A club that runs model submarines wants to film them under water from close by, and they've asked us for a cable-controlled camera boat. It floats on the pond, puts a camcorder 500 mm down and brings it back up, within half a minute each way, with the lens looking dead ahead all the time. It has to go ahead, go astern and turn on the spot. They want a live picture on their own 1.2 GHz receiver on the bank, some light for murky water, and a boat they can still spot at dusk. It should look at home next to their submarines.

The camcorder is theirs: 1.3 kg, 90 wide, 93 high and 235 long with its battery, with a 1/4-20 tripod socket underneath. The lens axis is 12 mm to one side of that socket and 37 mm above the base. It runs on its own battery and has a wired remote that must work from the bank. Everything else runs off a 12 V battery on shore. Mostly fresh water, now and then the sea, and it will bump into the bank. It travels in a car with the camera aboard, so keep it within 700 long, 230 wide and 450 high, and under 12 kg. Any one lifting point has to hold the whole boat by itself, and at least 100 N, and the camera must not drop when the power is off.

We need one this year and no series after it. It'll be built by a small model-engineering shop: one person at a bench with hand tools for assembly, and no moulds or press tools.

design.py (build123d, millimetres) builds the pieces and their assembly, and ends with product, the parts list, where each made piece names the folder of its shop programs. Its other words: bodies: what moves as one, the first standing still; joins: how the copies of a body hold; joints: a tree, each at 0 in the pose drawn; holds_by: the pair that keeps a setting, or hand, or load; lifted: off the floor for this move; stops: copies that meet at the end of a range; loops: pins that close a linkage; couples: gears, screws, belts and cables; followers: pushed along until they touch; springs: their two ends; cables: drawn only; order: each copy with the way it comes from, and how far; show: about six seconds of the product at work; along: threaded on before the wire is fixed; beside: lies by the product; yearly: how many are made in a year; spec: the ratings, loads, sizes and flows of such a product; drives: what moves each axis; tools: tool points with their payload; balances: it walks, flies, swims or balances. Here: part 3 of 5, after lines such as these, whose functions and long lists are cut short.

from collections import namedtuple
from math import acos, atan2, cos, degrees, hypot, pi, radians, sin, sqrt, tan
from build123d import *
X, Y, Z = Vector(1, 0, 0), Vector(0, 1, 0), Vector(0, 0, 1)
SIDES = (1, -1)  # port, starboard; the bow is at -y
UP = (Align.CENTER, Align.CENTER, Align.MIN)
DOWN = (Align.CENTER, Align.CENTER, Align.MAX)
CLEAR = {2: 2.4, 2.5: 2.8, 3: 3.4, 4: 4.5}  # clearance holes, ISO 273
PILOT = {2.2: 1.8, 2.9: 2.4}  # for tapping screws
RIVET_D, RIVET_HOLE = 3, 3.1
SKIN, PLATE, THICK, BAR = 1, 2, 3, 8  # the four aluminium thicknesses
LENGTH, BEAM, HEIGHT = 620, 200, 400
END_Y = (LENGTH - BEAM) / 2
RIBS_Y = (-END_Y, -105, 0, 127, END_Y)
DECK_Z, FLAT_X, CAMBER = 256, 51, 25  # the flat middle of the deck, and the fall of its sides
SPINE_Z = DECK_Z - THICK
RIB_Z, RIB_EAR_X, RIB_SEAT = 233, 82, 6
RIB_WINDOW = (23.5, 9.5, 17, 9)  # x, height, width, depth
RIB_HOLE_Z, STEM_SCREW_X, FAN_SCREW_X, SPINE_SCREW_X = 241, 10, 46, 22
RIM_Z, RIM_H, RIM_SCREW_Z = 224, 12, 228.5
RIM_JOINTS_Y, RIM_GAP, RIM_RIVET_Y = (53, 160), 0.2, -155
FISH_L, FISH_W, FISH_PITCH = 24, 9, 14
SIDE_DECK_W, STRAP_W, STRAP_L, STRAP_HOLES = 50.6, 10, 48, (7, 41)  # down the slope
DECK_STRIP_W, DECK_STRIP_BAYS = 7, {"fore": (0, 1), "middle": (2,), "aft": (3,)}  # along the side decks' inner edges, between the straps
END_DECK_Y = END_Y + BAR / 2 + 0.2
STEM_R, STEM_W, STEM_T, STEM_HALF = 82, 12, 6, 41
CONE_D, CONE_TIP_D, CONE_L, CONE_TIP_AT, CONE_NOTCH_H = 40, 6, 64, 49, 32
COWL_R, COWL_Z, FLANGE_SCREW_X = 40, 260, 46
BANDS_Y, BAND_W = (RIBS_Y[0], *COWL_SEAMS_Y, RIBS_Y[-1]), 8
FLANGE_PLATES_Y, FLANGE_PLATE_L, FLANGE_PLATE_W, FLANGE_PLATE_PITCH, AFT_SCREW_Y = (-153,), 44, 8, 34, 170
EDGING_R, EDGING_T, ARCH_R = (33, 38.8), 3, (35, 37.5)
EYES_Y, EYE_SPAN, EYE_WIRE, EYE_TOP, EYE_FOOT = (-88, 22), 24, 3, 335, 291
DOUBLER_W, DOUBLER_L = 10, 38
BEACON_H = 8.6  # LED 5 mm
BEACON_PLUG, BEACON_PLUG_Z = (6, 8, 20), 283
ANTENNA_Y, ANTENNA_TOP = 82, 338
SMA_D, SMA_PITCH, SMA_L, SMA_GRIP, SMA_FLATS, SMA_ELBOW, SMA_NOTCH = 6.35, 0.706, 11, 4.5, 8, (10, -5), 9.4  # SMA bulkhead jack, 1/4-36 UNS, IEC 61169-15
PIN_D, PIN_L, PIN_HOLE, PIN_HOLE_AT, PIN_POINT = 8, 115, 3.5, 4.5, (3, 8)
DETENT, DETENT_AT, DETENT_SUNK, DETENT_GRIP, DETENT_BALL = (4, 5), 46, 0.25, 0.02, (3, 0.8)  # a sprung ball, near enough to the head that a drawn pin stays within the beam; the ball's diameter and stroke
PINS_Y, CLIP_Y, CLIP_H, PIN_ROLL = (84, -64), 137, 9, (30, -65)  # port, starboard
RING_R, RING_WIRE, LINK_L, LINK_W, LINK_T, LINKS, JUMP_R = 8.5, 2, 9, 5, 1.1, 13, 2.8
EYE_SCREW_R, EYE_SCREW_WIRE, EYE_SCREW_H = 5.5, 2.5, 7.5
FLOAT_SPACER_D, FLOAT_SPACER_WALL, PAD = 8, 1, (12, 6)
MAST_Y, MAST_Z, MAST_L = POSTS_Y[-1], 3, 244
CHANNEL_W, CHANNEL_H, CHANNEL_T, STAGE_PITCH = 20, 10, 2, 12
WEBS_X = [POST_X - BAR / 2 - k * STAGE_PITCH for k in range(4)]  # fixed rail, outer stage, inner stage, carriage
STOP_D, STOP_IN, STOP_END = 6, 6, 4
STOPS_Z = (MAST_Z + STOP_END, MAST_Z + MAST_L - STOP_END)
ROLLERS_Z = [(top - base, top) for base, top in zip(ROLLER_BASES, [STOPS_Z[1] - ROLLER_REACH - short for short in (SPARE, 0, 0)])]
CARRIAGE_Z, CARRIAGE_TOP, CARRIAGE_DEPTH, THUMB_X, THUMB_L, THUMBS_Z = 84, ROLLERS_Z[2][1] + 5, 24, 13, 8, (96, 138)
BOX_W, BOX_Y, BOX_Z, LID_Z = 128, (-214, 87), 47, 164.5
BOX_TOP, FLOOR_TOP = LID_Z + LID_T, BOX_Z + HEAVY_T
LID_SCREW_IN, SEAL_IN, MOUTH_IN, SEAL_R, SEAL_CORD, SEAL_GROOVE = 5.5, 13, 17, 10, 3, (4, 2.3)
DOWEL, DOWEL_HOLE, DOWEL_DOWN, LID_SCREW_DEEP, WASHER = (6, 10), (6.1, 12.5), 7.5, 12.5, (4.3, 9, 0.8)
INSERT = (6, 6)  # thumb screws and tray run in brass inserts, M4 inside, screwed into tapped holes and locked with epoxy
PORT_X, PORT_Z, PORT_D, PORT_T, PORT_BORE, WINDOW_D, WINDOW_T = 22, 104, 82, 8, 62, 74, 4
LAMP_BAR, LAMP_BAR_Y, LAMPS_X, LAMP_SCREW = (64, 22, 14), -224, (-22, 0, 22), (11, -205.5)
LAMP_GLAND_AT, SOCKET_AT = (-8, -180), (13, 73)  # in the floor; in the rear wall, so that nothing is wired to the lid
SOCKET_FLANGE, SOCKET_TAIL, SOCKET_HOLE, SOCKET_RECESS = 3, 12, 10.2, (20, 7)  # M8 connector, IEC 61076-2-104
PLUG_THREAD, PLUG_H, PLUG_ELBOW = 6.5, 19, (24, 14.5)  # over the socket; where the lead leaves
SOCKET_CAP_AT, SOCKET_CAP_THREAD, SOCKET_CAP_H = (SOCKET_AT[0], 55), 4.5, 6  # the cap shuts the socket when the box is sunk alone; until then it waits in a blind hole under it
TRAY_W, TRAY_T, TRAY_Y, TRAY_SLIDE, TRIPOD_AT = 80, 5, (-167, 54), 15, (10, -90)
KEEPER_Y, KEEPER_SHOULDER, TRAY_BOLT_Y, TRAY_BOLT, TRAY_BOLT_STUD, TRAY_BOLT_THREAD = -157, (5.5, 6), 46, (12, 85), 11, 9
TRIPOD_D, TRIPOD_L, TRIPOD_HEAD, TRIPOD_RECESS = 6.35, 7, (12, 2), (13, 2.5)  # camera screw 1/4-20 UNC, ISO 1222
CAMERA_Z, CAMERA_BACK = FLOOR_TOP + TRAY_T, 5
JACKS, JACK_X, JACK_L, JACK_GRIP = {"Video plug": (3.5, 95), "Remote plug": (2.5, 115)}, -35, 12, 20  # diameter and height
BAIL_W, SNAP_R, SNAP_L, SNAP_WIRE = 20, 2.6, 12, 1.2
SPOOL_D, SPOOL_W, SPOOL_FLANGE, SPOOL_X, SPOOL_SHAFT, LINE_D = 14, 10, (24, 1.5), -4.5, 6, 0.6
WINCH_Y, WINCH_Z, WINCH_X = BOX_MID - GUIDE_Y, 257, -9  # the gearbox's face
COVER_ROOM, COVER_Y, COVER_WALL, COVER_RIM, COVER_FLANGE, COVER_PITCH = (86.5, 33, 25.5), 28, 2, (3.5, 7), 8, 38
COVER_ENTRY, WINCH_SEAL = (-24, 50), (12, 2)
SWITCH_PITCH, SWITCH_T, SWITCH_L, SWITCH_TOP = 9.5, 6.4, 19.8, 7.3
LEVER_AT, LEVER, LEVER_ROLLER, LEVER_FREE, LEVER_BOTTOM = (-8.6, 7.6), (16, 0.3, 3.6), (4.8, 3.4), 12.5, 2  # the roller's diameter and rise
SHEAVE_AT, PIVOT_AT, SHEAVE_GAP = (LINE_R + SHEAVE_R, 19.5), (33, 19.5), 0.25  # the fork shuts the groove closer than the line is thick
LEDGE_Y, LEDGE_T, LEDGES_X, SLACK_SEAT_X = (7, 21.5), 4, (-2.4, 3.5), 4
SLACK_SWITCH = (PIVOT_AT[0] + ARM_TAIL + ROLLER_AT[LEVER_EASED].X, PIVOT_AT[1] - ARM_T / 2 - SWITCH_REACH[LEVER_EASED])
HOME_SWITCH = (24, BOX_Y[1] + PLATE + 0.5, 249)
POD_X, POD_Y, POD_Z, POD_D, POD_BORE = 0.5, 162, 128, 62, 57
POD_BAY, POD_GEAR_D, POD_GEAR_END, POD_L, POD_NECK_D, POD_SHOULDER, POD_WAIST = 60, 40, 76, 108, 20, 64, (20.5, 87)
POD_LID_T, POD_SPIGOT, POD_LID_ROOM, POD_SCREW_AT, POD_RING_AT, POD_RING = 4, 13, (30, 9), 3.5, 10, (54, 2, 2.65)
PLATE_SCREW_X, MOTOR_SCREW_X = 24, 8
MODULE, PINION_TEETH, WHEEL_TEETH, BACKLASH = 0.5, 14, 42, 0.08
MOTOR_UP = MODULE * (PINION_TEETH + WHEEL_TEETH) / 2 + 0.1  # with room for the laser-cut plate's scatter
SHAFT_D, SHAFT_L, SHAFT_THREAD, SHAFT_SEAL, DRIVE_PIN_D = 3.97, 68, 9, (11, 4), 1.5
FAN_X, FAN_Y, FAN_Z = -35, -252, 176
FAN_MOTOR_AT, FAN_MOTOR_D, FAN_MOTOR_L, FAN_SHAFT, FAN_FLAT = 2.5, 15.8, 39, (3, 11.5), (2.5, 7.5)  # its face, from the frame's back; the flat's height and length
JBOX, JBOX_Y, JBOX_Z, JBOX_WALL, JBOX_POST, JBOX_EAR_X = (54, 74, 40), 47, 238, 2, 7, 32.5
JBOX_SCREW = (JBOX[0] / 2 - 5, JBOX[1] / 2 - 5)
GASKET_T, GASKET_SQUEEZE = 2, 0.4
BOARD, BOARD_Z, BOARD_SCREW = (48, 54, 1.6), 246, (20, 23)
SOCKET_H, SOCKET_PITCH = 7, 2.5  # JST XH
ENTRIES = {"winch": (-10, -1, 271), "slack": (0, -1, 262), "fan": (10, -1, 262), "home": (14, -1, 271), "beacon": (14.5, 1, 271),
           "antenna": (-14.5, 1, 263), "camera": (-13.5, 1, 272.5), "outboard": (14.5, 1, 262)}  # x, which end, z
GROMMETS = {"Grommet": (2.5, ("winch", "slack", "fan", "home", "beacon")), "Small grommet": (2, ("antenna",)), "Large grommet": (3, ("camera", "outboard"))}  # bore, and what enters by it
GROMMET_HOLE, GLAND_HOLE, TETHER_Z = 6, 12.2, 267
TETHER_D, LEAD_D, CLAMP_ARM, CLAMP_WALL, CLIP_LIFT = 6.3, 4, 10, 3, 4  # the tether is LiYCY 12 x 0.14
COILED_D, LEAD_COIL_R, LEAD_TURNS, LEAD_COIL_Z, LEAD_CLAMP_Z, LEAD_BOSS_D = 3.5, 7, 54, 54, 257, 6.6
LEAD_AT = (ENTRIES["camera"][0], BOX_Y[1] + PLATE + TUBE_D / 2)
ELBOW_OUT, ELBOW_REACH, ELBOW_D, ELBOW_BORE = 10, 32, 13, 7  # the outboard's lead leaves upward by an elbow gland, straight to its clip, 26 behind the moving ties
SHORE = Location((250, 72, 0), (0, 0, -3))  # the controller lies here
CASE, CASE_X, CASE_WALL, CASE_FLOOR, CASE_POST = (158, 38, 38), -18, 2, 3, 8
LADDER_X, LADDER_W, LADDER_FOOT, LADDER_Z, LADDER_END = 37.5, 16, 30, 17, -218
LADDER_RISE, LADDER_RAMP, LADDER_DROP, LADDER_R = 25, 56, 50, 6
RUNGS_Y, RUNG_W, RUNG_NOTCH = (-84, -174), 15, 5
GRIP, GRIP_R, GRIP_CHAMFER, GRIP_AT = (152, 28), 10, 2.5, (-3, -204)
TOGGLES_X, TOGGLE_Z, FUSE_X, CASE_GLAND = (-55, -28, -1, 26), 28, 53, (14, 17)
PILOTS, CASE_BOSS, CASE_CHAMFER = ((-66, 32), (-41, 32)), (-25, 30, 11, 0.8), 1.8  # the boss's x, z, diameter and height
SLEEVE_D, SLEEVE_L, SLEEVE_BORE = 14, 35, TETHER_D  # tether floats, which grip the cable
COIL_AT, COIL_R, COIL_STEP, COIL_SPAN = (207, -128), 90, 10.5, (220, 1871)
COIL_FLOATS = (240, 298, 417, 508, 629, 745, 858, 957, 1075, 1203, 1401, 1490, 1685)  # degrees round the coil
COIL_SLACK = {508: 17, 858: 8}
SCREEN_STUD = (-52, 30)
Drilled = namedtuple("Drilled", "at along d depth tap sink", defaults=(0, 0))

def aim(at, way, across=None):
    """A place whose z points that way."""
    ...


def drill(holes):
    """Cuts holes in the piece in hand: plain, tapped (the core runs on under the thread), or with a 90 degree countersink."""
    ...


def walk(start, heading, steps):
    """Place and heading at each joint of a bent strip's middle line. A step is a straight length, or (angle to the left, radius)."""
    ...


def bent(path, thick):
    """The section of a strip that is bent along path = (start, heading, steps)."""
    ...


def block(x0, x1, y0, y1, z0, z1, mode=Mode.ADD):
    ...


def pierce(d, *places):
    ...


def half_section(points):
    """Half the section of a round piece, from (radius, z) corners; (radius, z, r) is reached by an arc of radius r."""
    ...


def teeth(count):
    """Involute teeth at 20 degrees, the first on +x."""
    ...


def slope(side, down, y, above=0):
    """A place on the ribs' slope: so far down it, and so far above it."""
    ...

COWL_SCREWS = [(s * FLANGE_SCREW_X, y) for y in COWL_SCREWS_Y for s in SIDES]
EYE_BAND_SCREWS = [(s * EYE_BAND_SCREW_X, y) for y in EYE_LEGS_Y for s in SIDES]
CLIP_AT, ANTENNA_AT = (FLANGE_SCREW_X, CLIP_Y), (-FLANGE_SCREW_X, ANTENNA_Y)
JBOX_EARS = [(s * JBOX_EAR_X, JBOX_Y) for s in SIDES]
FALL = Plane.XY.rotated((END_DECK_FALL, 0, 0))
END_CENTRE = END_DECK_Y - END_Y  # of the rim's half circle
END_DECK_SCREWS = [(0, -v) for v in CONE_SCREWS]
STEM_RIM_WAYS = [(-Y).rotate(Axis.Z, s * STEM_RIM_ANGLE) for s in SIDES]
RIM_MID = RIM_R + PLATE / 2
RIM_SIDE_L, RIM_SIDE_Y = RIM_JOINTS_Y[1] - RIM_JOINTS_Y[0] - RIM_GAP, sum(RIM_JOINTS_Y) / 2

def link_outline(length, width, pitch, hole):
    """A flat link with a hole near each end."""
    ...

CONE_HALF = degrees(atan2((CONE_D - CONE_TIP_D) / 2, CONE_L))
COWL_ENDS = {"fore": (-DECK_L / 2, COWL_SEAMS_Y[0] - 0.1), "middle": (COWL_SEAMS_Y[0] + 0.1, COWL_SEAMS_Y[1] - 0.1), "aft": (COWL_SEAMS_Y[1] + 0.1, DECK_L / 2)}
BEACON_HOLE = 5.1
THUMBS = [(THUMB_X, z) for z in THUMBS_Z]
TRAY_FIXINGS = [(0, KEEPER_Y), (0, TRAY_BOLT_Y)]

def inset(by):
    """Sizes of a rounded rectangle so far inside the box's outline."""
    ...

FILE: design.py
# ======== Junction box

JBOX_SCREWS = [(a * JBOX_SCREW[0], b * JBOX_SCREW[1]) for a in SIDES for b in SIDES]
BOARD_SCREWS = [(a * BOARD_SCREW[0], b * BOARD_SCREW[1]) for a in SIDES for b in SIDES]
JBOX_GLAND = Drilled((0, JBOX[1] / 2, TETHER_Z - JBOX_Z), -Y, GLAND_HOLE, JBOX_WALL)
LEAD_CLAMP_AT = (LEAD_AT[0] - CLAMP_ARM, LEAD_AT[1] - COILED_D / 2 - CLAMP_WALL, LEAD_CLAMP_Z)


def jbox_rim():
    """The walls and corner posts, seen from above."""
    with BuildSketch() as section:
        RectangleRounded(*JBOX[:2], 3)
        Rectangle(JBOX[0] - 2 * JBOX_WALL, JBOX[1] - 2 * (JBOX_WALL + JBOX_POST), mode=Mode.SUBTRACT)
        Rectangle(JBOX[0] - 2 * (JBOX_WALL + JBOX_POST - 1), JBOX[1] - 2 * JBOX_WALL, mode=Mode.SUBTRACT)
    return section.sketch


def make_junction_box():
    deck, home, clamp = DECK_Z - JBOX_Z, Vector(HOME_SWITCH) - (0, JBOX_Y, JBOX_Z), Vector(LEAD_CLAMP_AT) - (0, JBOX_Y, JBOX_Z)
    with BuildPart() as box:
        with BuildSketch():
            RectangleRounded(*JBOX[:2], 3)
        extrude(amount=JBOX_WALL)
        extrude(jbox_rim(), JBOX[2])
        with Locations(*BOARD_SCREWS):
            Cylinder(3, BOARD_Z - JBOX_Z, align=UP)
        for s in SIDES:
            block(s * JBOX[0] / 2, s * (JBOX_EAR_X + 4.5), -8, 8, deck, deck + THICK)
        with Locations(aim(clamp, -Y)):  # boss of the coiled lead's clamp
            Cylinder(LEAD_BOSS_D / 2, clamp.Y - JBOX[1] / 2 + JBOX_POST / 2, align=UP)
        block(home.X - 3, home.X + 2.9, JBOX[1] / 2 - JBOX_POST / 2, home.Y, home.Z - 7.5, home.Z + 7.5)  # seat of the home switch
        drill([Drilled(clamp, -Y, PILOT[2.9], 9), *[Drilled(home + Z * s * SWITCH_PITCH / 2, -Y, PILOT[2.2], 7.5) for s in SIDES]])
        drill([Drilled((x, 0, deck), Z, CLEAR[3], THICK) for x, _ in JBOX_EARS])
        drill([Drilled((*at, JBOX[2]), -Z, PILOT[2.9], 9) for at in JBOX_SCREWS])
        drill([Drilled((*at, BOARD_Z - JBOX_Z), -Z, PILOT[2.2], 6) for at in BOARD_SCREWS])
        drill([Drilled((x, end * JBOX[1] / 2, z - JBOX_Z), -Y * end, GROMMET_HOLE, JBOX_WALL) for x, end, z in ENTRIES.values()])
        drill([JBOX_GLAND])
    return box.part


def gasket_outline():
    with BuildSketch() as outline:
        add(jbox_rim())
        pierce(3, *JBOX_SCREWS)
    return outline.sketch


def make_gasket():
    with BuildPart() as gasket:
        extrude(gasket_outline(), GASKET_T)
    return gasket.part


def jbox_lid_outline():
    with BuildSketch() as outline:
        RectangleRounded(*JBOX[:2], 3)
        pierce(CLEAR[3], *JBOX_SCREWS)
    return outline.sketch


def make_junction_lid():
    with BuildPart() as lid:
        extrude(jbox_lid_outline(), PLATE)
    return lid.part


def make_board():
    with BuildPart() as board:
        with BuildSketch():
            Rectangle(*BOARD[:2])
            pierce(2.7, *BOARD_SCREWS)
        extrude(amount=BOARD[2])
    return board.part


# ======== Hand controller: the origin lies under the front edge of the case, midway between the rails

CASE_LID_SCREWS = [(s * (CASE[0] / 2 - CASE_WALL - CASE_POST / 2 + 1), CASE[1] - CASE_WALL - CASE_POST / 2 + 1) for s in SIDES]
CASE_FEET = [(s * LADDER_X - CASE_X, y) for s in SIDES for y in (8, 18)]
CASE_LEADS = [(12, 31), (23, 31)]  # remote, battery


def make_controller_case():
    boss_x, boss_z, boss_d, boss_h = CASE_BOSS
    with BuildPart() as case:
        Box(*CASE, align=(Align.CENTER, Align.MIN, Align.MIN))
        fillet(case.edges().filter_by(Axis.Z), 2)
        chamfer(case.edges().group_by(Axis.Z)[0], CASE_CHAMFER)
        with Locations(aim((boss_x, 0, boss_z), -Y)):
            Cone(boss_d / 2, boss_d / 2 - boss_h, boss_h, align=UP)
        block(CASE_WALL - CASE[0] / 2, CASE[0] / 2 - CASE_WALL, CASE_WALL, CASE[1] - CASE_WALL, CASE_FLOOR, CASE[2], Mode.SUBTRACT)
        with Locations(*CASE_LID_SCREWS):
            Box(CASE_POST, CASE_POST, CASE[2], align=UP)
        drill([Drilled((*at, CASE[2]), -Z, PILOT[2.9], 9) for at in CASE_LID_SCREWS])
        drill([Drilled((*at, 0), Z, CLEAR[3], CASE_FLOOR) for at in CASE_FEET])
        drill([Drilled((x, CASE[1], TOGGLE_Z), -Y, d, CASE_WALL) for x, d in (*[(x, 6.2) for x in TOGGLES_X], (FUSE_X, 12.3))])
        drill([Drilled((SCREEN_STUD[0], 0, SCREEN_STUD[1]), Y, CLEAR[3], CASE_WALL)])  # the stud for the tether's screen
        drill([*[Drilled((-CASE[0] / 2, *at), X, GROMMET_HOLE, CASE_WALL) for at in CASE_LEADS], Drilled((-CASE[0] / 2, *CASE_GLAND), X, GLAND_HOLE, CASE_WALL)])
    return case.part


def make_controller_lid():
    with BuildPart() as lid:
        Box(*CASE[:2], THICK, align=(Align.CENTER, Align.MIN, Align.MIN))
        fillet(lid.edges().filter_by(Axis.Z), 2)
        chamfer(lid.edges().group_by(Axis.Z)[-1], 1)
        drill([Drilled((*at, 0), Z, BEACON_HOLE, THICK) for at in PILOTS])
        block(CASE_WALL + 12 - CASE[0] / 2, CASE[0] / 2 - CASE_WALL - 12, CASE_WALL + 0.3, CASE_WALL + 2.3, -3, 0)  # lip
        drill([Drilled((*at, 0), Z, CLEAR[3], THICK) for at in CASE_LID_SCREWS])
    return lid.part


LADDER_HUMP = [LADDER_FOOT, (LADDER_RISE, LADDER_R), LADDER_RAMP, (-LADDER_RISE - LADDER_DROP, LADDER_R)]
LADDER_START = (-LADDER_FOOT + 2, PLATE / 2)  # along -y
LADDER_FALL = (walk(LADDER_START, 0, LADDER_HUMP)[-1][0].Y - LADDER_Z - LADDER_R * (1 - cos(radians(LADDER_DROP)))) / sin(radians(LADDER_DROP))
LADDER_KNEE = [*LADDER_HUMP, LADDER_FALL, (LADDER_DROP, LADDER_R)]
LADDER_PATH = (LADDER_START, 0, [*LADDER_KNEE, -LADDER_END - walk(LADDER_START, 0, LADDER_KNEE)[-1][0].X - 6])
LADDER_HOLES = [*[Drilled((-y, 0, 0), Z, CLEAR[3], PLATE, sink=6.8) for _, y in CASE_FEET[:2]], *[Drilled((-y, 0, LADDER_Z + PLATE / 2), -Z, RIVET_HOLE, PLATE) for y in RUNGS_Y],
                Drilled((-GRIP_AT[1], 0, LADDER_Z + PLATE / 2), -Z, CLEAR[3], PLATE)]


def make_ladder_rail():
    with BuildPart() as rail:
        extrude(Plane.XZ * bent(LADDER_PATH, PLATE), LADDER_W / 2, both=True)
        drill(LADDER_HOLES)
    return rail.part


def rung_outline():
    with BuildSketch() as outline:
        add(link_outline(2 * LADDER_X + LADDER_W, RUNG_W, 2 * LADDER_X, RIVET_HOLE))
        with Locations((0, RUNG_W / 2)):
            SlotOverall(2 * RUNG_NOTCH + 2, RUNG_NOTCH, rotation=90, mode=Mode.SUBTRACT)
    return outline.sketch


def make_rung():
    with BuildPart() as rung:
        extrude(rung_outline(), PLATE)
    return rung.part


GRIP_HOLES = [Drilled((s * LADDER_X - GRIP_AT[0], 0, -GRIP[1] / 2), Z, 2.1, 16) for s in SIDES]


def make_grip():
    with BuildPart() as grip:
        with BuildSketch(Plane.YZ):
            RectangleRounded(GRIP[1], GRIP[1], GRIP_R)
        extrude(amount=GRIP[0] / 2, both=True)
        chamfer(grip.faces().filter_by(Axis.X).edges(), GRIP_CHAMFER)
        drill(GRIP_HOLES)
    return grip.part


# ======== Bought parts

def round_part(points):
    with BuildPart() as part:
        revolve(half_section(points), Axis.Z)
    return part.part


def shank(d, length):
    return [(0, -length), (0.38 * d, -length), (d / 2, 0.12 * d - length), (d / 2, 0)]


def hexagon(flats, z, height, mode=Mode.ADD):
    extrude(Plane.XY.offset(z) * Face(Wire.make_polygon([X.rotate(Axis.Z, 60 * k) * flats / sqrt(3) for k in range(6)])), height, dir=Z, mode=mode)


def make_button_screw(d, length):  # ISO 7380
    with BuildPart() as screw:
        revolve(half_section([*shank(d, length), (0.95 * d, 0), (0.95 * d, 0.08 * d), (0.4 * d, 0.55 * d, -1.1 * d), (0, 0.55 * d)]), Axis.Z)
        hexagon({3: 2, 4: 2.5}[d], 0.2 * d, d, Mode.SUBTRACT)
    return screw.part


def make_cap_screw(d, length):  # ISO 4762
    head, key = {2.5: (4.5, 2), 3: (5.5, 2.5), 4: (7, 3)}[d]
    with BuildPart() as screw:
        revolve(half_section([*shank(d, length), (head / 2, 0), (head / 2, d), (0, d)]), Axis.Z)
        hexagon(key, 0.45 * d, d, Mode.SUBTRACT)
    return screw.part


def make_sunk_screw(d, length):  # ISO 10642
    with BuildPart() as screw:
        revolve(half_section([*shank(d, length)[:3], (d / 2, -0.62 * d), (1.12 * d, 0), (0, 0)]), Axis.Z)
        hexagon({3: 2, 4: 2.5}[d], -0.44 * d, d, Mode.SUBTRACT)
    return screw.part


def make_set_screw(d, length):  # ISO 4026
    with BuildPart() as screw:
        revolve(half_section([*shank(d, length), (0, 0)]), Axis.Z)
        hexagon(d / 2, -d / 2, d, Mode.SUBTRACT)
    return screw.part


def make_tapping_screw(d, length):
    with BuildPart() as screw:
        revolve(half_section([(0, -length), (0.1 * d, -length), (d / 2, 0.8 * d - length), (d / 2, 0), (0.95 * d, 0), (0.95 * d, 0.45 * d), (0.62 * d, 0.83 * d), (0, 0.83 * d)]), Axis.Z)
        with Locations((0, 0, 0.4 * d)), PolarLocations(0, 2, 0, 180):
            Box(d, 0.22 * d, d, align=UP, mode=Mode.SUBTRACT)
    return screw.part


def make_nut(d, height, collar=0):  # ISO 4032, 4035, 10511
    flats = {3: 5.5, 4: 7}[d]
    with BuildPart() as nut:
        hexagon(flats, 0, height)
        if collar:
            Cylinder(0.47 * flats, height + collar, align=UP)
        Hole(d / 2)
    return nut.part


def make_rivet(grip):
    head, high = 2.6, 1.8
    return round_part([(0, -grip - high), (head, -grip, -2.8), (RIVET_D / 2, -grip), (RIVET_D / 2, 0), (head, 0), (0, high, -2.8)])


def make_sleeve(bore, outside, length):  # spacers, washers, plain bushes, tether floats
    return round_part([(bore / 2, 0), (outside / 2, 0), (outside / 2, length), (bore / 2, length)])


def make_flanged_bush(bore, outside, length, flange):  # DIN 1850; the flange, 2 thick, stands on z = 0
    with BuildPart() as bush:
        with Locations((0, 0, 2 - length)):
            Cylinder(outside / 2, length, align=UP)
        Cylinder(flange / 2, 2, align=UP)
        Cylinder(bore / 2, 3 * length, mode=Mode.SUBTRACT)
        rims = bush.edges().filter_by(GeomType.CIRCLE).group_by(Axis.Z)
        chamfer(rims[0] + rims[-1], 0.3)
    return bush.part


def make_spring_pin(d, length):  # ISO 8752
    with BuildPart() as pin:
        revolve(half_section([(0.3 * d, 0), (0.42 * d, 0), (d / 2, 0.3), (d / 2, length - 0.3), (0.42 * d, length), (0.3 * d, length)]), Axis.Z)
        block(0, d, -0.1, 0.1, 0, length, Mode.SUBTRACT)
    return pin.part


def make_ring(radius, wire):
    with BuildPart() as ring:
        Torus(radius, wire / 2)
    return ring.part


def make_thumb_screw():  # DIN 464 M4
    return round_part([*shank(4, THUMB_L), (4, 0), (4, 6), (8, 6), (8, 9.5), (0, 9.5)])


def make_tripod_screw():
    d, high = TRIPOD_HEAD
    with BuildPart() as screw:
        revolve(half_section([*shank(TRIPOD_D, TRIPOD_L), (d / 2, 0), (d / 2, high), (0, high)]), Axis.Z)
        block(-d, d, -0.8, 0.8, high - 1.2, high, Mode.SUBTRACT)
    return screw.part


def make_tray_keeper():  # DIN 923 M4
    d, length = KEEPER_SHOULDER
    with BuildPart() as screw:
        revolve(half_section([*shank(4, 5), (d / 2, 0), (d / 2, length), (4.25, length), (4.25, length + 2.4), (0, length + 2.4)]), Axis.Z)
        block(-5, 5, -0.6, 0.6, length + 1.2, length + 2.4, Mode.SUBTRACT)
    return screw.part


def make_insert():
    return round_part([(2, -INSERT[1]), (INSERT[0] / 2, -INSERT[1]), (INSERT[0] / 2, 0), (2, 0)])

def make_cross_dowel():  # its thread runs along z, and its slotted end looks to +x
    d, length = DOWEL
    with BuildPart() as dowel:
        Cylinder(d / 2, length, rotation=(0, 90, 0))
        chamfer(dowel.edges().filter_by(GeomType.CIRCLE), 0.3)
        Cylinder(2, 2 * d, mode=Mode.SUBTRACT)
        block(length / 2 - 1, length, -0.4, 0.4, -d, d, Mode.SUBTRACT)
    return dowel.part


def make_dowel_pin(d, length):  # ISO 2338
    return round_part([(0, 0), (d / 2 - 0.15, 0), (d / 2, 0.5), (d / 2, length - 0.5), (d / 2 - 0.15, length), (0, length)])


def make_stud(d, length):
    return round_part([*shank(d, length), (0, 0)])


def make_detent():  # press-in ball plunger
    (d, length), (ball, stroke) = DETENT, DETENT_BALL
    return round_part([(0, -length), (d / 2 - 0.2, -length), (d / 2, 0.2 - length), (d / 2, -0.3), (sqrt(stroke * (ball - stroke)), 0), (0, stroke, -ball / 2)])


def make_line_snap():  # shut
    with BuildPart() as snap:
        with BuildSketch(Plane.XZ, mode=Mode.PRIVATE) as line:
            with Locations((0, SNAP_L / 2)):
                SlotCenterToCenter(SNAP_L, 2 * SNAP_R, rotation=90)
        with BuildSketch(Plane.XY.offset(SNAP_L / 2)):
            with Locations((SNAP_R, 0)):
                Circle(SNAP_WIRE / 2)
        sweep(path=line.sketch.wires()[0])
    return snap.part


def make_eye_screw(length):
    with BuildPart() as eye:
        revolve(half_section([*shank(3, length), (2.5, 0), (2.5, 1), (1, 2), (0, 2)]), Axis.Z)
        with Locations((0, 0, EYE_SCREW_H)):
            Torus(EYE_SCREW_R, EYE_SCREW_WIRE / 2, rotation=(90, 0, 0))
    return eye.part


def make_pad():
    return round_part([(0, 0), (0, -PAD[1]), (0.42 * PAD[0], -PAD[1]), (PAD[0] / 2, 0)])


CABLE_GLAND_D = 12  # entry thread, major diameter
CABLE_GLAND_TL = 8  # length of the entry thread, from the hexagon
CABLE_GLAND_RING = 1  # sealing ring under the hexagon, squeezed
CABLE_GLAND_S = 15  # spanner size of body and dome nut
CABLE_GLAND_H = 21  # height above the panel, tightened
CABLE_GLAND_HEX = 5.0  # top of the body's hexagon above the panel
CABLE_GLAND_NECK = 12.4  # neck inside the dome nut
CABLE_GLAND_SEAL = 9.8  # outside of the seal
CABLE_GLAND_CMAX = 7  # thickest cable
CABLE_GLAND_NS = 18  # spanner size of the locknut
CABLE_GLAND_NT = 5  # thickness of the locknut
CABLE_GLAND_PANEL = 2  # panel between sealing ring and locknut, as drawn


def cable_gland_helper(s, z, h):
    with BuildPart() as hexagon:
        with Locations((0, 0, z)):
            Cylinder(0.578 * s, h, align=(Align.CENTER, Align.CENTER, Align.MIN))
        chamfer(hexagon.faces().sort_by(Axis.Z)[-1].edges(), 0.05 * s)
        with BuildSketch(Plane.XY.offset(z)):
            RegularPolygon(s / 2, 6, major_radius=False)
        extrude(amount=h, mode=Mode.INTERSECT)
    return hexagon.part


def make_cable_gland_body():
    r, top, end = CABLE_GLAND_D / 2, 0.66 * CABLE_GLAND_H, CABLE_GLAND_RING - CABLE_GLAND_TL
    with BuildPart() as body:
        add(cable_gland_helper(CABLE_GLAND_S, CABLE_GLAND_RING, CABLE_GLAND_HEX - CABLE_GLAND_RING))
        with BuildSketch(Plane.XZ):  # entry thread below, neck for the dome nut above
            Polygon((0, end), (r - 0.7, end), (r, end + 0.7), (r, CABLE_GLAND_RING + 0.5), (CABLE_GLAND_NECK / 2, CABLE_GLAND_RING + 0.5), (CABLE_GLAND_NECK / 2, top), (0, top), align=None)
        revolve(axis=Axis.Z)
        with BuildSketch(Plane.XZ):  # cable bore, and the pocket of the seal
            Polygon((0, -CABLE_GLAND_TL - 1), (CABLE_GLAND_CMAX / 2 + 0.4, -CABLE_GLAND_TL - 1), (CABLE_GLAND_CMAX / 2 + 0.4, CABLE_GLAND_HEX), (CABLE_GLAND_SEAL / 2, CABLE_GLAND_HEX), (CABLE_GLAND_SEAL / 2, top + 1), (0, top + 1), align=None)
        revolve(axis=Axis.Z, mode=Mode.SUBTRACT)
    return body.part


def make_cable_gland_seal():
    with BuildPart() as seal:
        with BuildSketch(Plane.XZ):
            Polygon((CABLE_GLAND_CMAX / 2, CABLE_GLAND_HEX), (CABLE_GLAND_SEAL / 2 - 0.05, CABLE_GLAND_HEX), (CABLE_GLAND_SEAL / 2 - 0.05, 0.7 * CABLE_GLAND_H), (CABLE_GLAND_CMAX / 2 + 0.6, 0.93 * CABLE_GLAND_H), (CABLE_GLAND_CMAX / 2, 0.93 * CABLE_GLAND_H), align=None)
        revolve(axis=Axis.Z)
        with BuildSketch():  # the sealing ring under the hexagon
            Circle(CABLE_GLAND_S / 2)
            Circle(CABLE_GLAND_D / 2 + 0.1, mode=Mode.SUBTRACT)
        extrude(amount=CABLE_GLAND_RING)
    return seal.part


def make_cable_gland_dome_nut():
    low, mouth = CABLE_GLAND_HEX + 1, CABLE_GLAND_CMAX / 2 + 0.7
    with BuildPart() as nut:
        add(cable_gland_helper(CABLE_GLAND_S, low, 0.64 * CABLE_GLAND_H - low))
        with BuildSketch(Plane.XZ):  # the rounded dome
            with BuildLine():
                Polyline((0, low), (0.48 * CABLE_GLAND_S, low), (0.48 * CABLE_GLAND_S, 0.7 * CABLE_GLAND_H))
                RadiusArc((0.48 * CABLE_GLAND_S, 0.7 * CABLE_GLAND_H), (mouth + 0.5, CABLE_GLAND_H), -0.42 * CABLE_GLAND_S)
                Polyline((mouth + 0.5, CABLE_GLAND_H), (0, CABLE_GLAND_H), (0, low))
            make_face()
        revolve(axis=Axis.Z)
        with BuildSketch(Plane.XZ):  # thread, then the cone that squeezes the seal
            Polygon((0, low - 1), (CABLE_GLAND_NECK / 2 + 0.05, low - 1), (CABLE_GLAND_NECK / 2 + 0.05, 0.67 * CABLE_GLAND_H), (CABLE_GLAND_SEAL / 2, 0.7 * CABLE_GLAND_H + 0.1), (mouth, 0.93 * CABLE_GLAND_H), (mouth, CABLE_GLAND_H + 1), (0, CABLE_GLAND_H + 1), align=None)
        revolve(axis=Axis.Z, mode=Mode.SUBTRACT)
    return nut.part


def make_cable_gland_locknut():
    with BuildPart() as nut:
        add(cable_gland_helper(CABLE_GLAND_NS, CABLE_GLAND_PANEL, CABLE_GLAND_NT), rotation=(180, 0, 0))
        Cylinder(CABLE_GLAND_D / 2 + 0.05, 4 * CABLE_GLAND_H, mode=Mode.SUBTRACT)
    return nut.part


def make_elbow_gland():  # its elbow swivels, and is locked with its mouth to +x
    r, nut = CABLE_GLAND_D / 2, ELBOW_REACH - CABLE_GLAND_H + CABLE_GLAND_HEX
    with BuildPart() as gland:
        revolve(half_section([*shank(CABLE_GLAND_D, CABLE_GLAND_TL - CABLE_GLAND_RING), (ELBOW_D / 2, 0), (ELBOW_D / 2, ELBOW_OUT + r), (r - 1, ELBOW_OUT + r + 1.5), (0, ELBOW_OUT + r + 1.5)]), Axis.Z)
        hexagon(CABLE_GLAND_S, 0, 3)
        with Locations(aim((0, 0, ELBOW_OUT), X, Y)):
            Cylinder(r, nut, align=UP)
            with Locations((0, 0, nut)):
                add(cable_gland_helper(CABLE_GLAND_S, 0, 8))
                Cone(r + 1, r - 1, ELBOW_REACH - nut, align=UP)
        drill([Drilled((0, 0, -CABLE_GLAND_TL), Z, ELBOW_BORE + 1, CABLE_GLAND_TL + ELBOW_OUT + 4.5), Drilled((0, 0, ELBOW_OUT), X, ELBOW_BORE, nut), Drilled((0, 0, ELBOW_OUT), X, LEAD_D, ELBOW_REACH)])
    return gland.part


def make_box_socket():
    return round_part([(0, -SOCKET_TAIL), (5, -SOCKET_TAIL), (5, 0), (6.5, 0), (6.5, SOCKET_FLANGE), (4, SOCKET_FLANGE), (4, SOCKET_FLANGE - 7.5), (0, SOCKET_FLANGE - 7.5)])


def make_box_plug():  # angled
    with BuildPart() as plug:
        revolve(half_section([*shank(8, PLUG_THREAD), (5.5, 0), (5.5, 8), (5, 8), (5, PLUG_H), (0, PLUG_H)]), Axis.Z)
        with Locations(aim((0, 0, PLUG_ELBOW[1]), X)):
            Cylinder(4, PLUG_ELBOW[0], align=UP)
    return plug.part


def make_socket_cap():
    return round_part([*shank(8, SOCKET_CAP_THREAD), (5.5, 0), (5.5, SOCKET_CAP_H), (0, SOCKET_CAP_H)])


def make_jack_plug(name):
    return round_part([*shank(JACKS[name][0], JACK_L), (4, 0), (4, JACK_GRIP - 6), (2.5, JACK_GRIP), (0, JACK_GRIP)])


def make_beacon_plug():  # plug and socket, mated
    with BuildPart() as plug:
        Box(*BEACON_PLUG, align=UP)
        block(-BEACON_PLUG[0] / 2 - 1.5, 0, -1.5, 1.5, 8, 16)  # latch
    return plug.part


def make_cable_tie(d):  # 2.5 wide, drawn tight round a lead
    with BuildPart() as tie:
        Cylinder(d / 2 + 1, 2.5)
        block(d / 2, d / 2 + 3.6, -2.5, 2.5, -1.25, 3.45)
        Cylinder(d / 2, 10, mode=Mode.SUBTRACT)
    return tie.part


def make_grommet(name, wall=2):  # as moulded: its waist is 0.6 over the hole, its bore under the lead, and its inner lip a cone that leads it in
    bore, waist = GROMMETS[name][0] / 2, GROMMET_HOLE / 2 + 0.3
    return round_part([(bore, 1.5), (4.2, 1.5), (4.2, 0), (waist, 0), (waist, -wall), (4, -wall), (GROMMET_HOLE / 2, -wall - 1.5), (bore, -wall - 1.5)])


def make_lid_seal():
    with BuildPart() as seal:
        with BuildSketch(mode=Mode.PRIVATE) as line:
            RectangleRounded(*inset(SEAL_IN))
        with BuildSketch(Plane.XZ):
            with Locations((inset(SEAL_IN)[0] / 2, 0)):
                Circle(SEAL_CORD / 2)
        sweep(path=line.sketch.wires()[0])
    return seal.part


def make_shaft_seal():
    d, h = SHAFT_SEAL
    return round_part([(2, 0), (d / 2, 0), (d / 2, h), (d / 2 - 1, h), (d / 2 - 1, 1.2), (2.9, 1.2), (2.9, 3), (SHAFT_D / 2 - 0.1, 2.6)])


def make_winch_seal():
    r, (d, h) = SPOOL_SHAFT / 2, WINCH_SEAL
    return round_part([(r + 0.1, 0), (d / 2, 0), (d / 2, h), (d / 2 - 1, h), (d / 2 - 1, 0.8), (r + 0.9, 0.8), (r + 0.7, 1.8), (r - 0.1, 1.5)])


def make_can_motor():  # 385
    with BuildPart() as motor:
        revolve(half_section([(0, -40.3), (5, -40.3), (5, -37.8), (13.35, -37.8), (13.35, -32.3), (13.85, -32.3), (13.85, -0.9), (12.95, 0), (5, 0), (5, 2), (1.17, 2), (1.17, -3), (0, -3)]), Axis.Z)
        with Locations((-9, 0, -37.8), (9, 0, -37.8)):
            Box(0.4, 2.8, 5, align=DOWN)
        drill([Drilled((s * MOTOR_SCREW_X, 0, 0), -Z, 2.5, 4) for s in SIDES])
    return motor.part


def make_can_motor_shaft():
    return round_part([(0, -2.9), (1.15, -2.9), (1.15, 11.8), (0.95, 12), (0, 12)])


def make_pinion():
    with BuildPart() as pinion:
        extrude(teeth(PINION_TEETH), 6, dir=Z)
        Hole(2.27 / 2)
    return pinion.part


WORM_GEAR_MOTOR_BOX_L = 46  # gearbox length
WORM_GEAR_MOTOR_BOX_W = 32  # gearbox width
WORM_GEAR_MOTOR_BOX_H = 25  # gearbox height
WORM_GEAR_MOTOR_END = 14.5  # from the shaft to the gearbox's far end
WORM_GEAR_MOTOR_MOTOR = 24.4  # motor diameter
WORM_GEAR_MOTOR_MOTOR_L = 31  # motor length
WORM_GEAR_MOTOR_SHAFT = 6  # output shaft's diameter
WORM_GEAR_MOTOR_OUT = 14  # shaft beyond the mounting face
WORM_GEAR_MOTOR_FLAT = 5.5  # shaft across its flat
WORM_GEAR_MOTOR_FLAT_L = 11  # length of the flat
WORM_GEAR_MOTOR_BOSS = 10  # diameter of the bush round the shaft
WORM_GEAR_MOTOR_BOSS_H = 0.8  # height of that bush
WORM_GEAR_MOTOR_HX = 33  # fixing holes, along the gearbox
WORM_GEAR_MOTOR_HY = 18  # fixing holes, across
WORM_GEAR_MOTOR_SCREW = 3  # fixing thread, metric coarse
WORM_GEAR_MOTOR_DEEP = 5  # depth of the thread


def make_worm_gear_motor_gearbox():
    mid = WORM_GEAR_MOTOR_END - WORM_GEAR_MOTOR_BOX_L / 2
    with BuildPart() as gearbox:
        with Locations((mid, 0, -WORM_GEAR_MOTOR_BOX_H / 2)):
            Box(WORM_GEAR_MOTOR_BOX_L, WORM_GEAR_MOTOR_BOX_W, WORM_GEAR_MOTOR_BOX_H)
        fillet(gearbox.edges().filter_by(Axis.Z), 3)
        with BuildSketch(Plane.XY.offset(-2)):
            with Locations((mid, 0)):
                RectangleRounded(WORM_GEAR_MOTOR_BOX_L, WORM_GEAR_MOTOR_BOX_W, 3)
                RectangleRounded(WORM_GEAR_MOTOR_BOX_L - 0.8, WORM_GEAR_MOTOR_BOX_W - 0.8, 2.6, mode=Mode.SUBTRACT)
        extrude(amount=-0.4, mode=Mode.SUBTRACT)  # the joint under the cover plate
        with Locations((0, 0, WORM_GEAR_MOTOR_BOSS_H / 2)):
            Cylinder(WORM_GEAR_MOTOR_BOSS / 2, WORM_GEAR_MOTOR_BOSS_H)
        with Locations((0, 0, -WORM_GEAR_MOTOR_BOX_H / 2)):
            Cylinder(WORM_GEAR_MOTOR_SHAFT / 2 + 0.05, 2 * WORM_GEAR_MOTOR_BOX_H, mode=Mode.SUBTRACT)
        with Locations(*[(mid + x * WORM_GEAR_MOTOR_HX / 2, y * WORM_GEAR_MOTOR_HY / 2, -WORM_GEAR_MOTOR_DEEP / 2) for x in (-1, 1) for y in (-1, 1)]):
            Cylinder(WORM_GEAR_MOTOR_SCREW / 2, WORM_GEAR_MOTOR_DEEP, mode=Mode.SUBTRACT)
    return gearbox.part


def make_worm_gear_motor_motor():
    back = WORM_GEAR_MOTOR_END - WORM_GEAR_MOTOR_BOX_L - WORM_GEAR_MOTOR_MOTOR_L
    with BuildPart() as motor:
        with Locations(Location((back + WORM_GEAR_MOTOR_MOTOR_L / 2, 0, -WORM_GEAR_MOTOR_BOX_H / 2), (0, 90, 0))):
            Cylinder(WORM_GEAR_MOTOR_MOTOR / 2, WORM_GEAR_MOTOR_MOTOR_L)
        fillet(motor.faces().sort_by(Axis.X)[0].edges(), 1.5)
        with Locations(Location((back - 1.2, 0, -WORM_GEAR_MOTOR_BOX_H / 2), (0, 90, 0))):
            Cylinder(WORM_GEAR_MOTOR_MOTOR * 0.2, 2.4)  # the rear bearing
    return motor.part


def make_worm_gear_motor_tags():
    back = WORM_GEAR_MOTOR_END - WORM_GEAR_MOTOR_BOX_L - WORM_GEAR_MOTOR_MOTOR_L
    with BuildPart() as tags:
        with Locations((back - 4, WORM_GEAR_MOTOR_MOTOR * 0.33, -WORM_GEAR_MOTOR_BOX_H / 2), (back - 4, -WORM_GEAR_MOTOR_MOTOR * 0.33, -WORM_GEAR_MOTOR_BOX_H / 2)):
            Box(8, 0.5, 2.8)
            Cylinder(0.6, 3, rotation=(90, 0, 0), mode=Mode.SUBTRACT)
    return tags.part


def make_worm_gear_motor_shaft():
    with BuildPart() as shaft:
        with Locations((0, 0, (WORM_GEAR_MOTOR_OUT - WORM_GEAR_MOTOR_BOX_H) / 2)):
            Cylinder(WORM_GEAR_MOTOR_SHAFT / 2, WORM_GEAR_MOTOR_OUT + WORM_GEAR_MOTOR_BOX_H)
        chamfer(shaft.edges().filter_by(GeomType.CIRCLE), 0.4)
        with Locations((WORM_GEAR_MOTOR_FLAT, 0, WORM_GEAR_MOTOR_OUT - WORM_GEAR_MOTOR_FLAT_L / 2)):
            Box(WORM_GEAR_MOTOR_SHAFT, WORM_GEAR_MOTOR_SHAFT, WORM_GEAR_MOTOR_FLAT_L, mode=Mode.SUBTRACT)
    return shaft.part


def make_limit_switch():  # 20 x 10
    with BuildPart() as switch:
        block(-SWITCH_L / 2, SWITCH_L / 2, -2.9, SWITCH_TOP, 0, SWITCH_T)
        block(-3.5, -1.5, SWITCH_TOP, 7.75, 2.2, 4.2)  # plunger
        with Locations((*LEVER_AT, SWITCH_T / 2)):
            Cylinder(0.9, LEVER[2] + 1.6)
            Cylinder(0.9, LEVER[2] + 0.2, mode=Mode.SUBTRACT)
        drill([Drilled((s * SWITCH_PITCH / 2, 0, 0), Z, 2.35, SWITCH_T) for s in SIDES])
    return switch.part


def make_switch_lever():
    with BuildPart() as lever:
        Cylinder(0.85, LEVER[2])
        Box(*LEVER, align=(Align.MIN, Align.CENTER, Align.CENTER))
        with Locations((LEVER[0], LEVER_ROLLER[1])):
            Cylinder(LEVER_ROLLER[0] / 2, LEVER[2] - 0.6)
        for s in SIDES:  # ears
            block(LEVER[0] - 1, LEVER[0] + 1, -LEVER[1] / 2, LEVER_ROLLER[1] + 0.8, s * (LEVER[2] / 2 - LEVER[1]), s * LEVER[2] / 2)
    return lever.part


def make_fan_motor():  # 16 mm spur gear motor
    with BuildPart() as motor:
        revolve(half_section([(0, -FAN_MOTOR_L), (FAN_MOTOR_D / 2 - 0.2, -FAN_MOTOR_L), (FAN_MOTOR_D / 2 - 0.2, -13), (FAN_MOTOR_D / 2, -13), (FAN_MOTOR_D / 2, 0), (2.75, 0), (2.75, 1),
                              (FAN_SHAFT[0] / 2 + 0.02, 1), (FAN_SHAFT[0] / 2 + 0.02, -5), (0, -5)]), Axis.Z)
        with Locations((-5, 0, -FAN_MOTOR_L), (5, 0, -FAN_MOTOR_L)):
            Box(0.4, 2, 3, align=DOWN)
    return motor.part


def make_fan_motor_shaft():
    d, length = FAN_SHAFT
    with BuildPart() as shaft:
        revolve(half_section([(0, -4.9), (d / 2, -4.9), (d / 2, length - 0.3), (d / 2 - 0.3, length), (0, length)]), Axis.Z)
        block(FAN_FLAT[0] - d / 2, d, -d, d, length - FAN_FLAT[1], length, Mode.SUBTRACT)
    return shaft.part


def make_camcorder():  # the origin is its tripod socket
    x, y, z = PORT_X - TRIPOD_AT[0], -TRIPOD_AT[1], PORT_Z - CAMERA_Z
    with BuildPart() as camera:
        block(-TRIPOD_AT[0] - 45, 45 - TRIPOD_AT[0], y - 150, y + CAMERA_BACK, 0, 76)
        fillet(camera.edges().filter_by(Axis.Y), 8)
        with Locations(aim((x, y - 150, z), -Y)):
            Cylinder(20, 40, align=UP)
        with Locations(aim((x, y - 190, z), -Y)):
            Cylinder(22, 17, align=UP)
        with Locations(aim((x, y - 175, 82), Y)):
            Cylinder(11, 200, align=UP)  # microphone and finder
        block(-35, 10, y + CAMERA_BACK, y + 28, 6, 62)  # battery
        drill([Drilled((x, y - 207, z), Y, 36, 4), Drilled((0, 0, 0), Z, TRIPOD_D, 6.5)])
        drill([Drilled((JACK_X - TRIPOD_AT[0], y + CAMERA_BACK, height - CAMERA_Z), -Y, d, JACK_L + 1) for d, height in JACKS.values()])
    return camera.part


def make_lamp():
    return round_part([*shank(8, LAMP_BAR[1] - 2), (5.5, 0), (5.5, 2), (4.5, 5), (3, 5), (0, 7, -4)])


def make_led():
    with BuildPart() as led:
        revolve(half_section([(0, 0), (2.9, 0), (2.9, 1), (2.5, 1), (2.5, BEACON_H - 2.5), (0, BEACON_H, -2.5)]), Axis.Z)
        Box(3, 0.5, 4, align=DOWN)
    return led.part


def make_antenna():  # the origin is the top of its jack
    top = ANTENNA_TOP - SPINE_Z - SMA_L
    return round_part([(0, 0), (SMA_D / 2, 0), (SMA_D / 2, -SMA_GRIP), (4, -SMA_GRIP), (4, 2), (2.2, 10), (1.6, 10), (1.4, top - 9), (2, top - 9), (2, top - 1), (1, top), (0, top)])


def make_antenna_jack():  # angled; its shoulder bears under the spine
    with BuildPart() as jack:
        Cylinder(SMA_D / 2, SMA_L, align=UP)
        hexagon(SMA_FLATS, -2, 2)
        Box(6, 6, 3 - SMA_ELBOW[1], align=DOWN)
        with Locations(aim((0, 0, SMA_ELBOW[1]), X)):
            Cylinder(1.8, SMA_ELBOW[0], align=UP)
    return jack.part


def make_transmitter():
    with BuildPart() as module:
        Box(26, 16, 6, align=UP)
    return module.part


def make_socket(poles):
    length = (poles + 1) * SOCKET_PITCH - 0.1
    with BuildPart() as socket:
        Box(length, 5.8, SOCKET_H, align=UP)
        block(0.8 - length / 2, length / 2 - 0.8, -2.1, 2.1, SOCKET_H - 1, SOCKET_H, Mode.SUBTRACT)
        block(-0.7, 0.7, -2.9, -2.1, 3, SOCKET_H, Mode.SUBTRACT)  # key
    return socket.part


def make_spring_clip():
    with BuildPart() as clip:
        with BuildSketch(Plane.XZ):
            Rectangle(PIN_D - 0.4, CLIP_H - 1.5, align=(Align.CENTER, Align.MIN))
            with Locations((0, CLIP_H)):
                Circle(PIN_D / 2 + 0.5)
                Circle(PIN_D / 2, mode=Mode.SUBTRACT)
            with Locations((0, 0.5)):
                Rectangle(PIN_D - 1.4, 2 * CLIP_H, align=(Align.CENTER, Align.MIN), mode=Mode.SUBTRACT)
        extrude(amount=4, both=True)
        drill([Drilled((0, 0, 0), Z, 3.2, 0.5)])
    return clip.part


def make_p_clip(d):  # the cable runs along y at x = -CLAMP_ARM
    with BuildPart() as clip:
        block(-CLAMP_ARM, 3.5, -4.5, 4.5, 0, 2)
        with Locations(aim((-CLAMP_ARM, 0, d / 2 + CLAMP_WALL), Y)):
            Cylinder(d / 2 + CLAMP_WALL, 9)
            Cylinder(d / 2, 9, mode=Mode.SUBTRACT)
        drill([Drilled((0, 0, 0), Z, 3.2, 2)])
    return clip.part


def make_chain():  # a jump ring and flat links
    step = LINK_L - 2 * LINK_T + 0.2
    with BuildPart() as chain:
        with BuildSketch(Plane.XZ):
            Circle(JUMP_R + LINK_T / 2)
            Circle(JUMP_R - LINK_T / 2, mode=Mode.SUBTRACT)
        extrude(amount=LINK_T / 2, both=True)
        for k in range(LINKS):
            with BuildSketch(Plane(origin=(0, (k + 0.5) * step, JUMP_R), x_dir=Y, z_dir=X if k % 2 else Z)):
                SlotOverall(LINK_L, LINK_W)
                SlotOverall(LINK_L - 2 * LINK_T, LINK_W - 2 * LINK_T, mode=Mode.SUBTRACT)
            extrude(amount=LINK_T / 2, both=True)
    return chain.part


def make_toggle():  # M6 bush
    with BuildPart() as switch:
        revolve(half_section([(0, -CASE_WALL), (3, -CASE_WALL), (3, 5), (1.3, 5), (1.6, 13.5), (0, 14.8, -1.7)]), Axis.Z)
        block(-6.5, 6.5, -6, 6, -CASE_WALL - 10, -CASE_WALL)
        with Locations((0, 0, -CASE_WALL - 10)), GridLocations(4.7, 4.8, 3, 2):
            Box(0.8, 2, 4, align=DOWN)
    return switch.part


def make_panel_nut(d, flats):
    with BuildPart() as nut:
        hexagon(flats, 0, 2)
        Hole(d / 2)
    return nut.part


def make_fuse_holder():  # M12 bush, 5 x 20 fuse
    return round_part([(0, -22), (4.5, -22), (4.5, -9), (6, -9), (6, 0), (7.5, 0), (7.5, 2), (5.5, 2), (5.5, 9), (0, 9)])


def make_battery_clip():  # the lead enters at z = 0
    with BuildPart() as clip:
        revolve(half_section([(0, 0), (2.5, 0), (5, 22), (5, 28), (3.5, 38), (0, 38)]), Axis.Z)
        block(-2, 2, -1.5, 1.5, 38, 48)
    return clip.part


def make_remote():
    with BuildPart() as remote:
        Box(60, 124, 12, align=UP)
        fillet(remote.edges().filter_by(Axis.Z), 4)
        with Locations((0, 12, 12)), GridLocations(12, 12, 4, 2):
            Box(7, 5, 1.5, align=UP)
        block(-24, 24, 30, 52, 11.5, 12, Mode.SUBTRACT)
        block(-24, 24, -34, -6, 11.5, 12, Mode.SUBTRACT)
        with Locations((0, -20, 11.5)):  # zoom rocker
            Box(32, 12, 2, align=UP)
    return remote.part


def make_bag():
    with BuildPart() as bag:
        for grow, end, mode in ((0.3, -70, Mode.ADD), (0, -69.7, Mode.SUBTRACT)):
            with BuildSketch(Plane.XZ.offset(-end)):
                Polygon((-44 - 3 * grow, 0.3 - grow), (44 + 3 * grow, 0.3 - grow), (31 + grow, 14 + grow), (-31 - grow, 14 + grow), align=None)
            extrude(amount=end - 84, mode=mode)
    return bag.part


# ======== Where each copy lies

def local(frame, *at):
    return (frame * Pos(*at)).position


def heading(frame, way=Z):
    return (frame * Pos(way)).position - frame.position


ENDS = [Pos(0, -END_DECK_Y, DECK_Z), Pos(0, END_DECK_Y, DECK_Z) * Rot(0, 0, 180)]
DECKS = [end * FALL.location for end in ENDS]
OVER, UPRIGHT = Rot(180, 0, 0), Rot(90, 0, 0)
DOUBLER_Z = COWL_Z + sqrt((COWL_R - SKIN) ** 2 - (DOUBLER_W / 2) ** 2) - THICK
CLIPS = [Pos(*CLIP_AT, DECK_Z + SKIN), slope(-1, STRAP_HOLES[0], RIBS_Y[2], SKIN + THICK)]
PIN_ACROSS = [Z.rotate(Axis.Y, -roll) for roll in PIN_ROLL]
PINS = [aim((local(clip, 0, 0, CLIP_H).X, y, local(clip, 0, 0, CLIP_H).Z), Y, across) for clip, y, across in zip(CLIPS, PINS_Y, PIN_ACROSS)]
RINGS = [aim(local(pin, 0, 0, PIN_HOLE_AT + 0.5 - RING_R), across.rotate(Axis.Y, 90 * s)) for pin, across, s in zip(PINS, PIN_ACROSS, SIDES)]
STOPS = [[(s * (x - STOP_IN), z) for z in STOPS_Z for s in SIDES] for x in WEBS_X[:3]]  # two below, then two above
AXLES = [aim((s * x, MAST_Y, z), X * s, Z) for x, pair in zip(WEBS_X[1:], ROLLERS_Z) for s in SIDES for z in pair]  # four to a stage, the lower of each pair first
CHANNELS = ("Channel", "Outer channel", "Inner channel")
MAST_FRONT, MAST_BACK = MAST_Y - CHANNEL_W / 2, MAST_Y + CHANNEL_W / 2
PORT = aim((PORT_X, BOX_Y[0], PORT_Z), -Y, X)
REEL = Pos(0, WINCH_Y, WINCH_Z)
WINCH = aim((WINCH_X, WINCH_Y, WINCH_Z), X, -Y)
SPOOL = aim((SPOOL_X, WINCH_Y, WINCH_Z), X, Z)
SWITCHES = [aim(HOME_SWITCH, Y, -Z), REEL * aim((SLACK_SEAT_X, *SLACK_SWITCH), -X, -Y)]
SHEAVE, PIVOT, CARRIAGE_WEB = REEL * aim((0, *SHEAVE_AT), X), REEL * aim((0, *PIVOT_AT), X), BOX_Y[1] + PLATE
COVER_GROMMET = REEL * Pos(*COVER_ENTRY, COVER_ROOM[1] / 2 + COVER_WALL)
POD = aim((POD_X, POD_Y, POD_Z), Y, -X)
MOTOR = POD * Pos(0, MOTOR_UP, POD_BAY - PLATE)
THRUSTER = aim((FAN_X, FAN_Y, FAN_Z), -X, Y)
FAN_MOTOR = THRUSTER * Pos(0, 0, FAN_MOTOR_AT)
FAN_BUSHES = [aim((RIB_WINDOW[0], y + BAR / 2, RIB_Z + RIB_WINDOW[1]), -Y) for y in RIBS_Y[:2]]
JUNCTION = Pos(0, JBOX_Y, JBOX_Z)
BOARD_TOP = Pos(0, JBOX_Y, BOARD_Z + BOARD[2])
JBOX_LID_Z = JBOX[2] + GASKET_T - GASKET_SQUEEZE
TETHER_CLIP = aim((STEM_SCREW_X, RIBS_Y[3] + BAR / 2, RIB_HOLE_Z), Y, X)
POD_GLAND = POD * aim((0, 0, -POD_LID_T), -Z, Y)
POD_CLIP_LIFT = POD_Y - POD_LID_T - ELBOW_OUT - LEAD_D / 2 - CLAMP_WALL - TETHER_CLIP.position.Y  # it shares the screw of the tether's clip
POD_CLIP = TETHER_CLIP * Pos(0, 0, POD_CLIP_LIFT) * Rot(0, 0, 180)
LEAD_CLAMP = aim(LEAD_CLAMP_AT, Y, -X)
JACK = Pos(*ANTENNA_AT, SPINE_Z)
BOX_SOCKET = aim((SOCKET_AT[0], BOX_Y[1], SOCKET_AT[1]), Y, -Z)
SNAP_Z = BOX_TOP + THICK + EYE_SCREW_H + EYE_SCREW_R + SNAP_R - (SNAP_WIRE + EYE_SCREW_WIRE) / 2 - 0.05
INSERTS = {"Box rear-1": [aim((x, BOX_Y[1], z), Y) for x, z in THUMBS], "Box floor-1": [Pos(*at, FLOOR_TOP) for at in TRAY_FIXINGS]}
CONTROLLER = SHORE * Pos(CASE_X, 0, PLATE)
TOGGLES = [CONTROLLER * aim((x, CASE[1], TOGGLE_Z), Y, X) for x in TOGGLES_X]
FUSE = CONTROLLER * aim((FUSE_X, CASE[1], TOGGLE_Z), Y, X)
SCREEN = CONTROLLER * aim((SCREEN_STUD[0], 0, SCREEN_STUD[1]), -Y)
CASE_ENTRY = CONTROLLER * aim((-CASE[0] / 2, *CASE_GLAND), -X, Y)
GLANDS = [JUNCTION * aim(JBOX_GLAND.at, Y, Z), CASE_ENTRY, Pos(*LAMP_GLAND_AT, FLOOR_TOP)]  # the last stands inside the box, which is set down on its ballast
GLAND_PARTS = ("Gland body", "Gland seal", "Gland dome nut")
CASE_GROMMETS = [CONTROLLER * aim((-CASE[0] / 2, *at), -X, Z) for at in CASE_LEADS]
BATTERY_CLIPS = [aim((*at, 5), X.rotate(Axis.Z, way), Y.rotate(Axis.Z, way)) for at, way in (((128, 78), -100), ((146, 64), -76))]


def coil(angle):
    """A place on the coiled tether; z points along the cable."""
    return aim(Vector(*COIL_AT, SLEEVE_D / 2) + X.rotate(Axis.Z, angle) * (COIL_R - COIL_STEP * (angle - COIL_SPAN[0]) / 360 + COIL_SLACK.get(angle, 0)), Y.rotate(Axis.Z, angle + 2))


SLEEVES = [aim((90, 133, 20), X.rotate(Axis.Z, -67)), aim((100, -33, 35), -Y), *map(coil, COIL_FLOATS), aim((127, -26, SLEEVE_D / 2), X.rotate(Axis.Z, 140))]

PLACES = {
    "Spine": [Pos(0, 0, SPINE_Z)],
    "Rib": [Pos(0, y, RIB_Z) for y in RIBS_Y],
    "Spine screw": [Pos(s * SPINE_SCREW_X, y, DECK_Z) for y in RIBS_Y for s in SIDES],
    "Side deck": [slope(1, 0, 0), slope(-1, 0, 0, SKIN) * OVER],
    "Strap": [slope(s, 0, y, SKIN) for s in SIDES for y in RIBS_Y],
    **{f"{which.title()} deck strip": [slope(s, 0, (RIBS_Y[k] + RIBS_Y[k + 1]) / 2, SKIN) for k in bays for s in SIDES] for which, bays in DECK_STRIP_BAYS.items()},
    "Strap screw": [*[slope(s, u, y, SKIN + THICK) for s in SIDES for y in RIBS_Y for u in STRAP_HOLES if (s, u, y) != (-1, STRAP_HOLES[0], RIBS_Y[2])], CLIPS[1] * Pos(0, 0, 0.5)],
    "Stem": ENDS,
    "Stem screw": [end * aim((s * STEM_SCREW_X, END_CENTRE - BAR / 2 - 4, RIB_HOLE_Z - DECK_Z), -Y) for end in ENDS for s in SIDES],
    "End deck": ENDS,
    "Stern deck screw": [DECKS[1] * Pos(*at) for at in END_DECK_SCREWS],
    "Stern deck nut": [DECKS[1] * Pos(*at, -SKIN - STEM_T) * OVER for at in END_DECK_SCREWS],
    "Cone": [DECKS[0] * Pos(0, -CONE_TIP_AT) * Rot(90 + CONE_HALF, 0, 0) * Pos(0, CONE_TIP_D / 2)],
    "Cone screw": [DECKS[0] * Pos(*at, -SKIN - STEM_T) * OVER for at in END_DECK_SCREWS],
    "Bow rim": [Pos(0, -END_Y, RIM_SCREW_Z)],
    "Stern rim": [Pos(0, END_Y, RIM_SCREW_Z) * Rot(0, 0, 180)],
    "Side rim": [Pos(s * RIM_MID, RIM_SIDE_Y, RIM_SCREW_Z) for s in SIDES],
    "Rim screw": [aim((s * BEAM / 2, y, RIM_SCREW_Z), X * s) for s in SIDES for y in RIBS_Y],
    "Rim end screw": [end * aim(Vector(0, END_CENTRE, RIM_SCREW_Z - DECK_Z) + way * BEAM / 2, way) for end in ENDS for way in STEM_RIM_WAYS],
    "Fish plate": [aim((s * BEAM / 2, y, RIM_SCREW_Z), X * s, Y) for s in SIDES for y in RIM_JOINTS_Y],
    "Rim rivet": [aim((s * (BEAM / 2 + SKIN), y + e * FISH_PITCH / 2, RIM_SCREW_Z), X * s) for s in SIDES for y in RIM_JOINTS_Y for e in SIDES],
    "Bow rivet": [aim((s * BEAM / 2, RIM_RIVET_Y, RIM_SCREW_Z), X * s) for s in SIDES],
    **{f"{which.title()} cowl": [Pos(0, sum(ends) / 2, DECK_Z)] for which, ends in COWL_ENDS.items()},

    "Flange plate": [Pos(s * FLANGE_SCREW_X, y, DECK_Z + SKIN) * Rot(0, 0, 90) for y in FLANGE_PLATES_Y for s in SIDES],
    "Cowl screw": [*[Pos(x, y, DECK_Z + SKIN * (1 if y == AFT_SCREW_Y else 2)) for x, y in COWL_SCREWS], CLIPS[0] * Pos(0, 0, 0.5)],
    "Seam band": [Pos(0, y, DECK_Z) for y in BANDS_Y],
    "Band screw": [Pos(s * FLANGE_SCREW_X, y, DECK_Z + SKIN * (2 if y in BANDS_Y else 1)) for y in RIBS_Y for s in SIDES],
    "Fore end plate": [Pos(0, PLATE / 2 - END_Y, DECK_Z) * UPRIGHT],
    "Aft end plate": [Pos(0, PLATE / 2 + END_Y, DECK_Z) * UPRIGHT],
    "Edging": [Pos(0, -PLATE / 2 - END_Y, DECK_Z) * UPRIGHT],
    "Arch": [Pos(0, -PLATE / 2 - END_Y - EDGING_T, DECK_Z) * UPRIGHT],
    "Lifting eye": [Pos(0, y, EYE_FOOT) for y in EYES_Y],
    "Eye band": [Pos(0, y + EYE_SPAN / 2, DECK_Z) for y in EYES_Y],
    "Eye band screw": [Pos(*at, DECK_Z + SKIN + PLATE) for at in EYE_BAND_SCREWS],
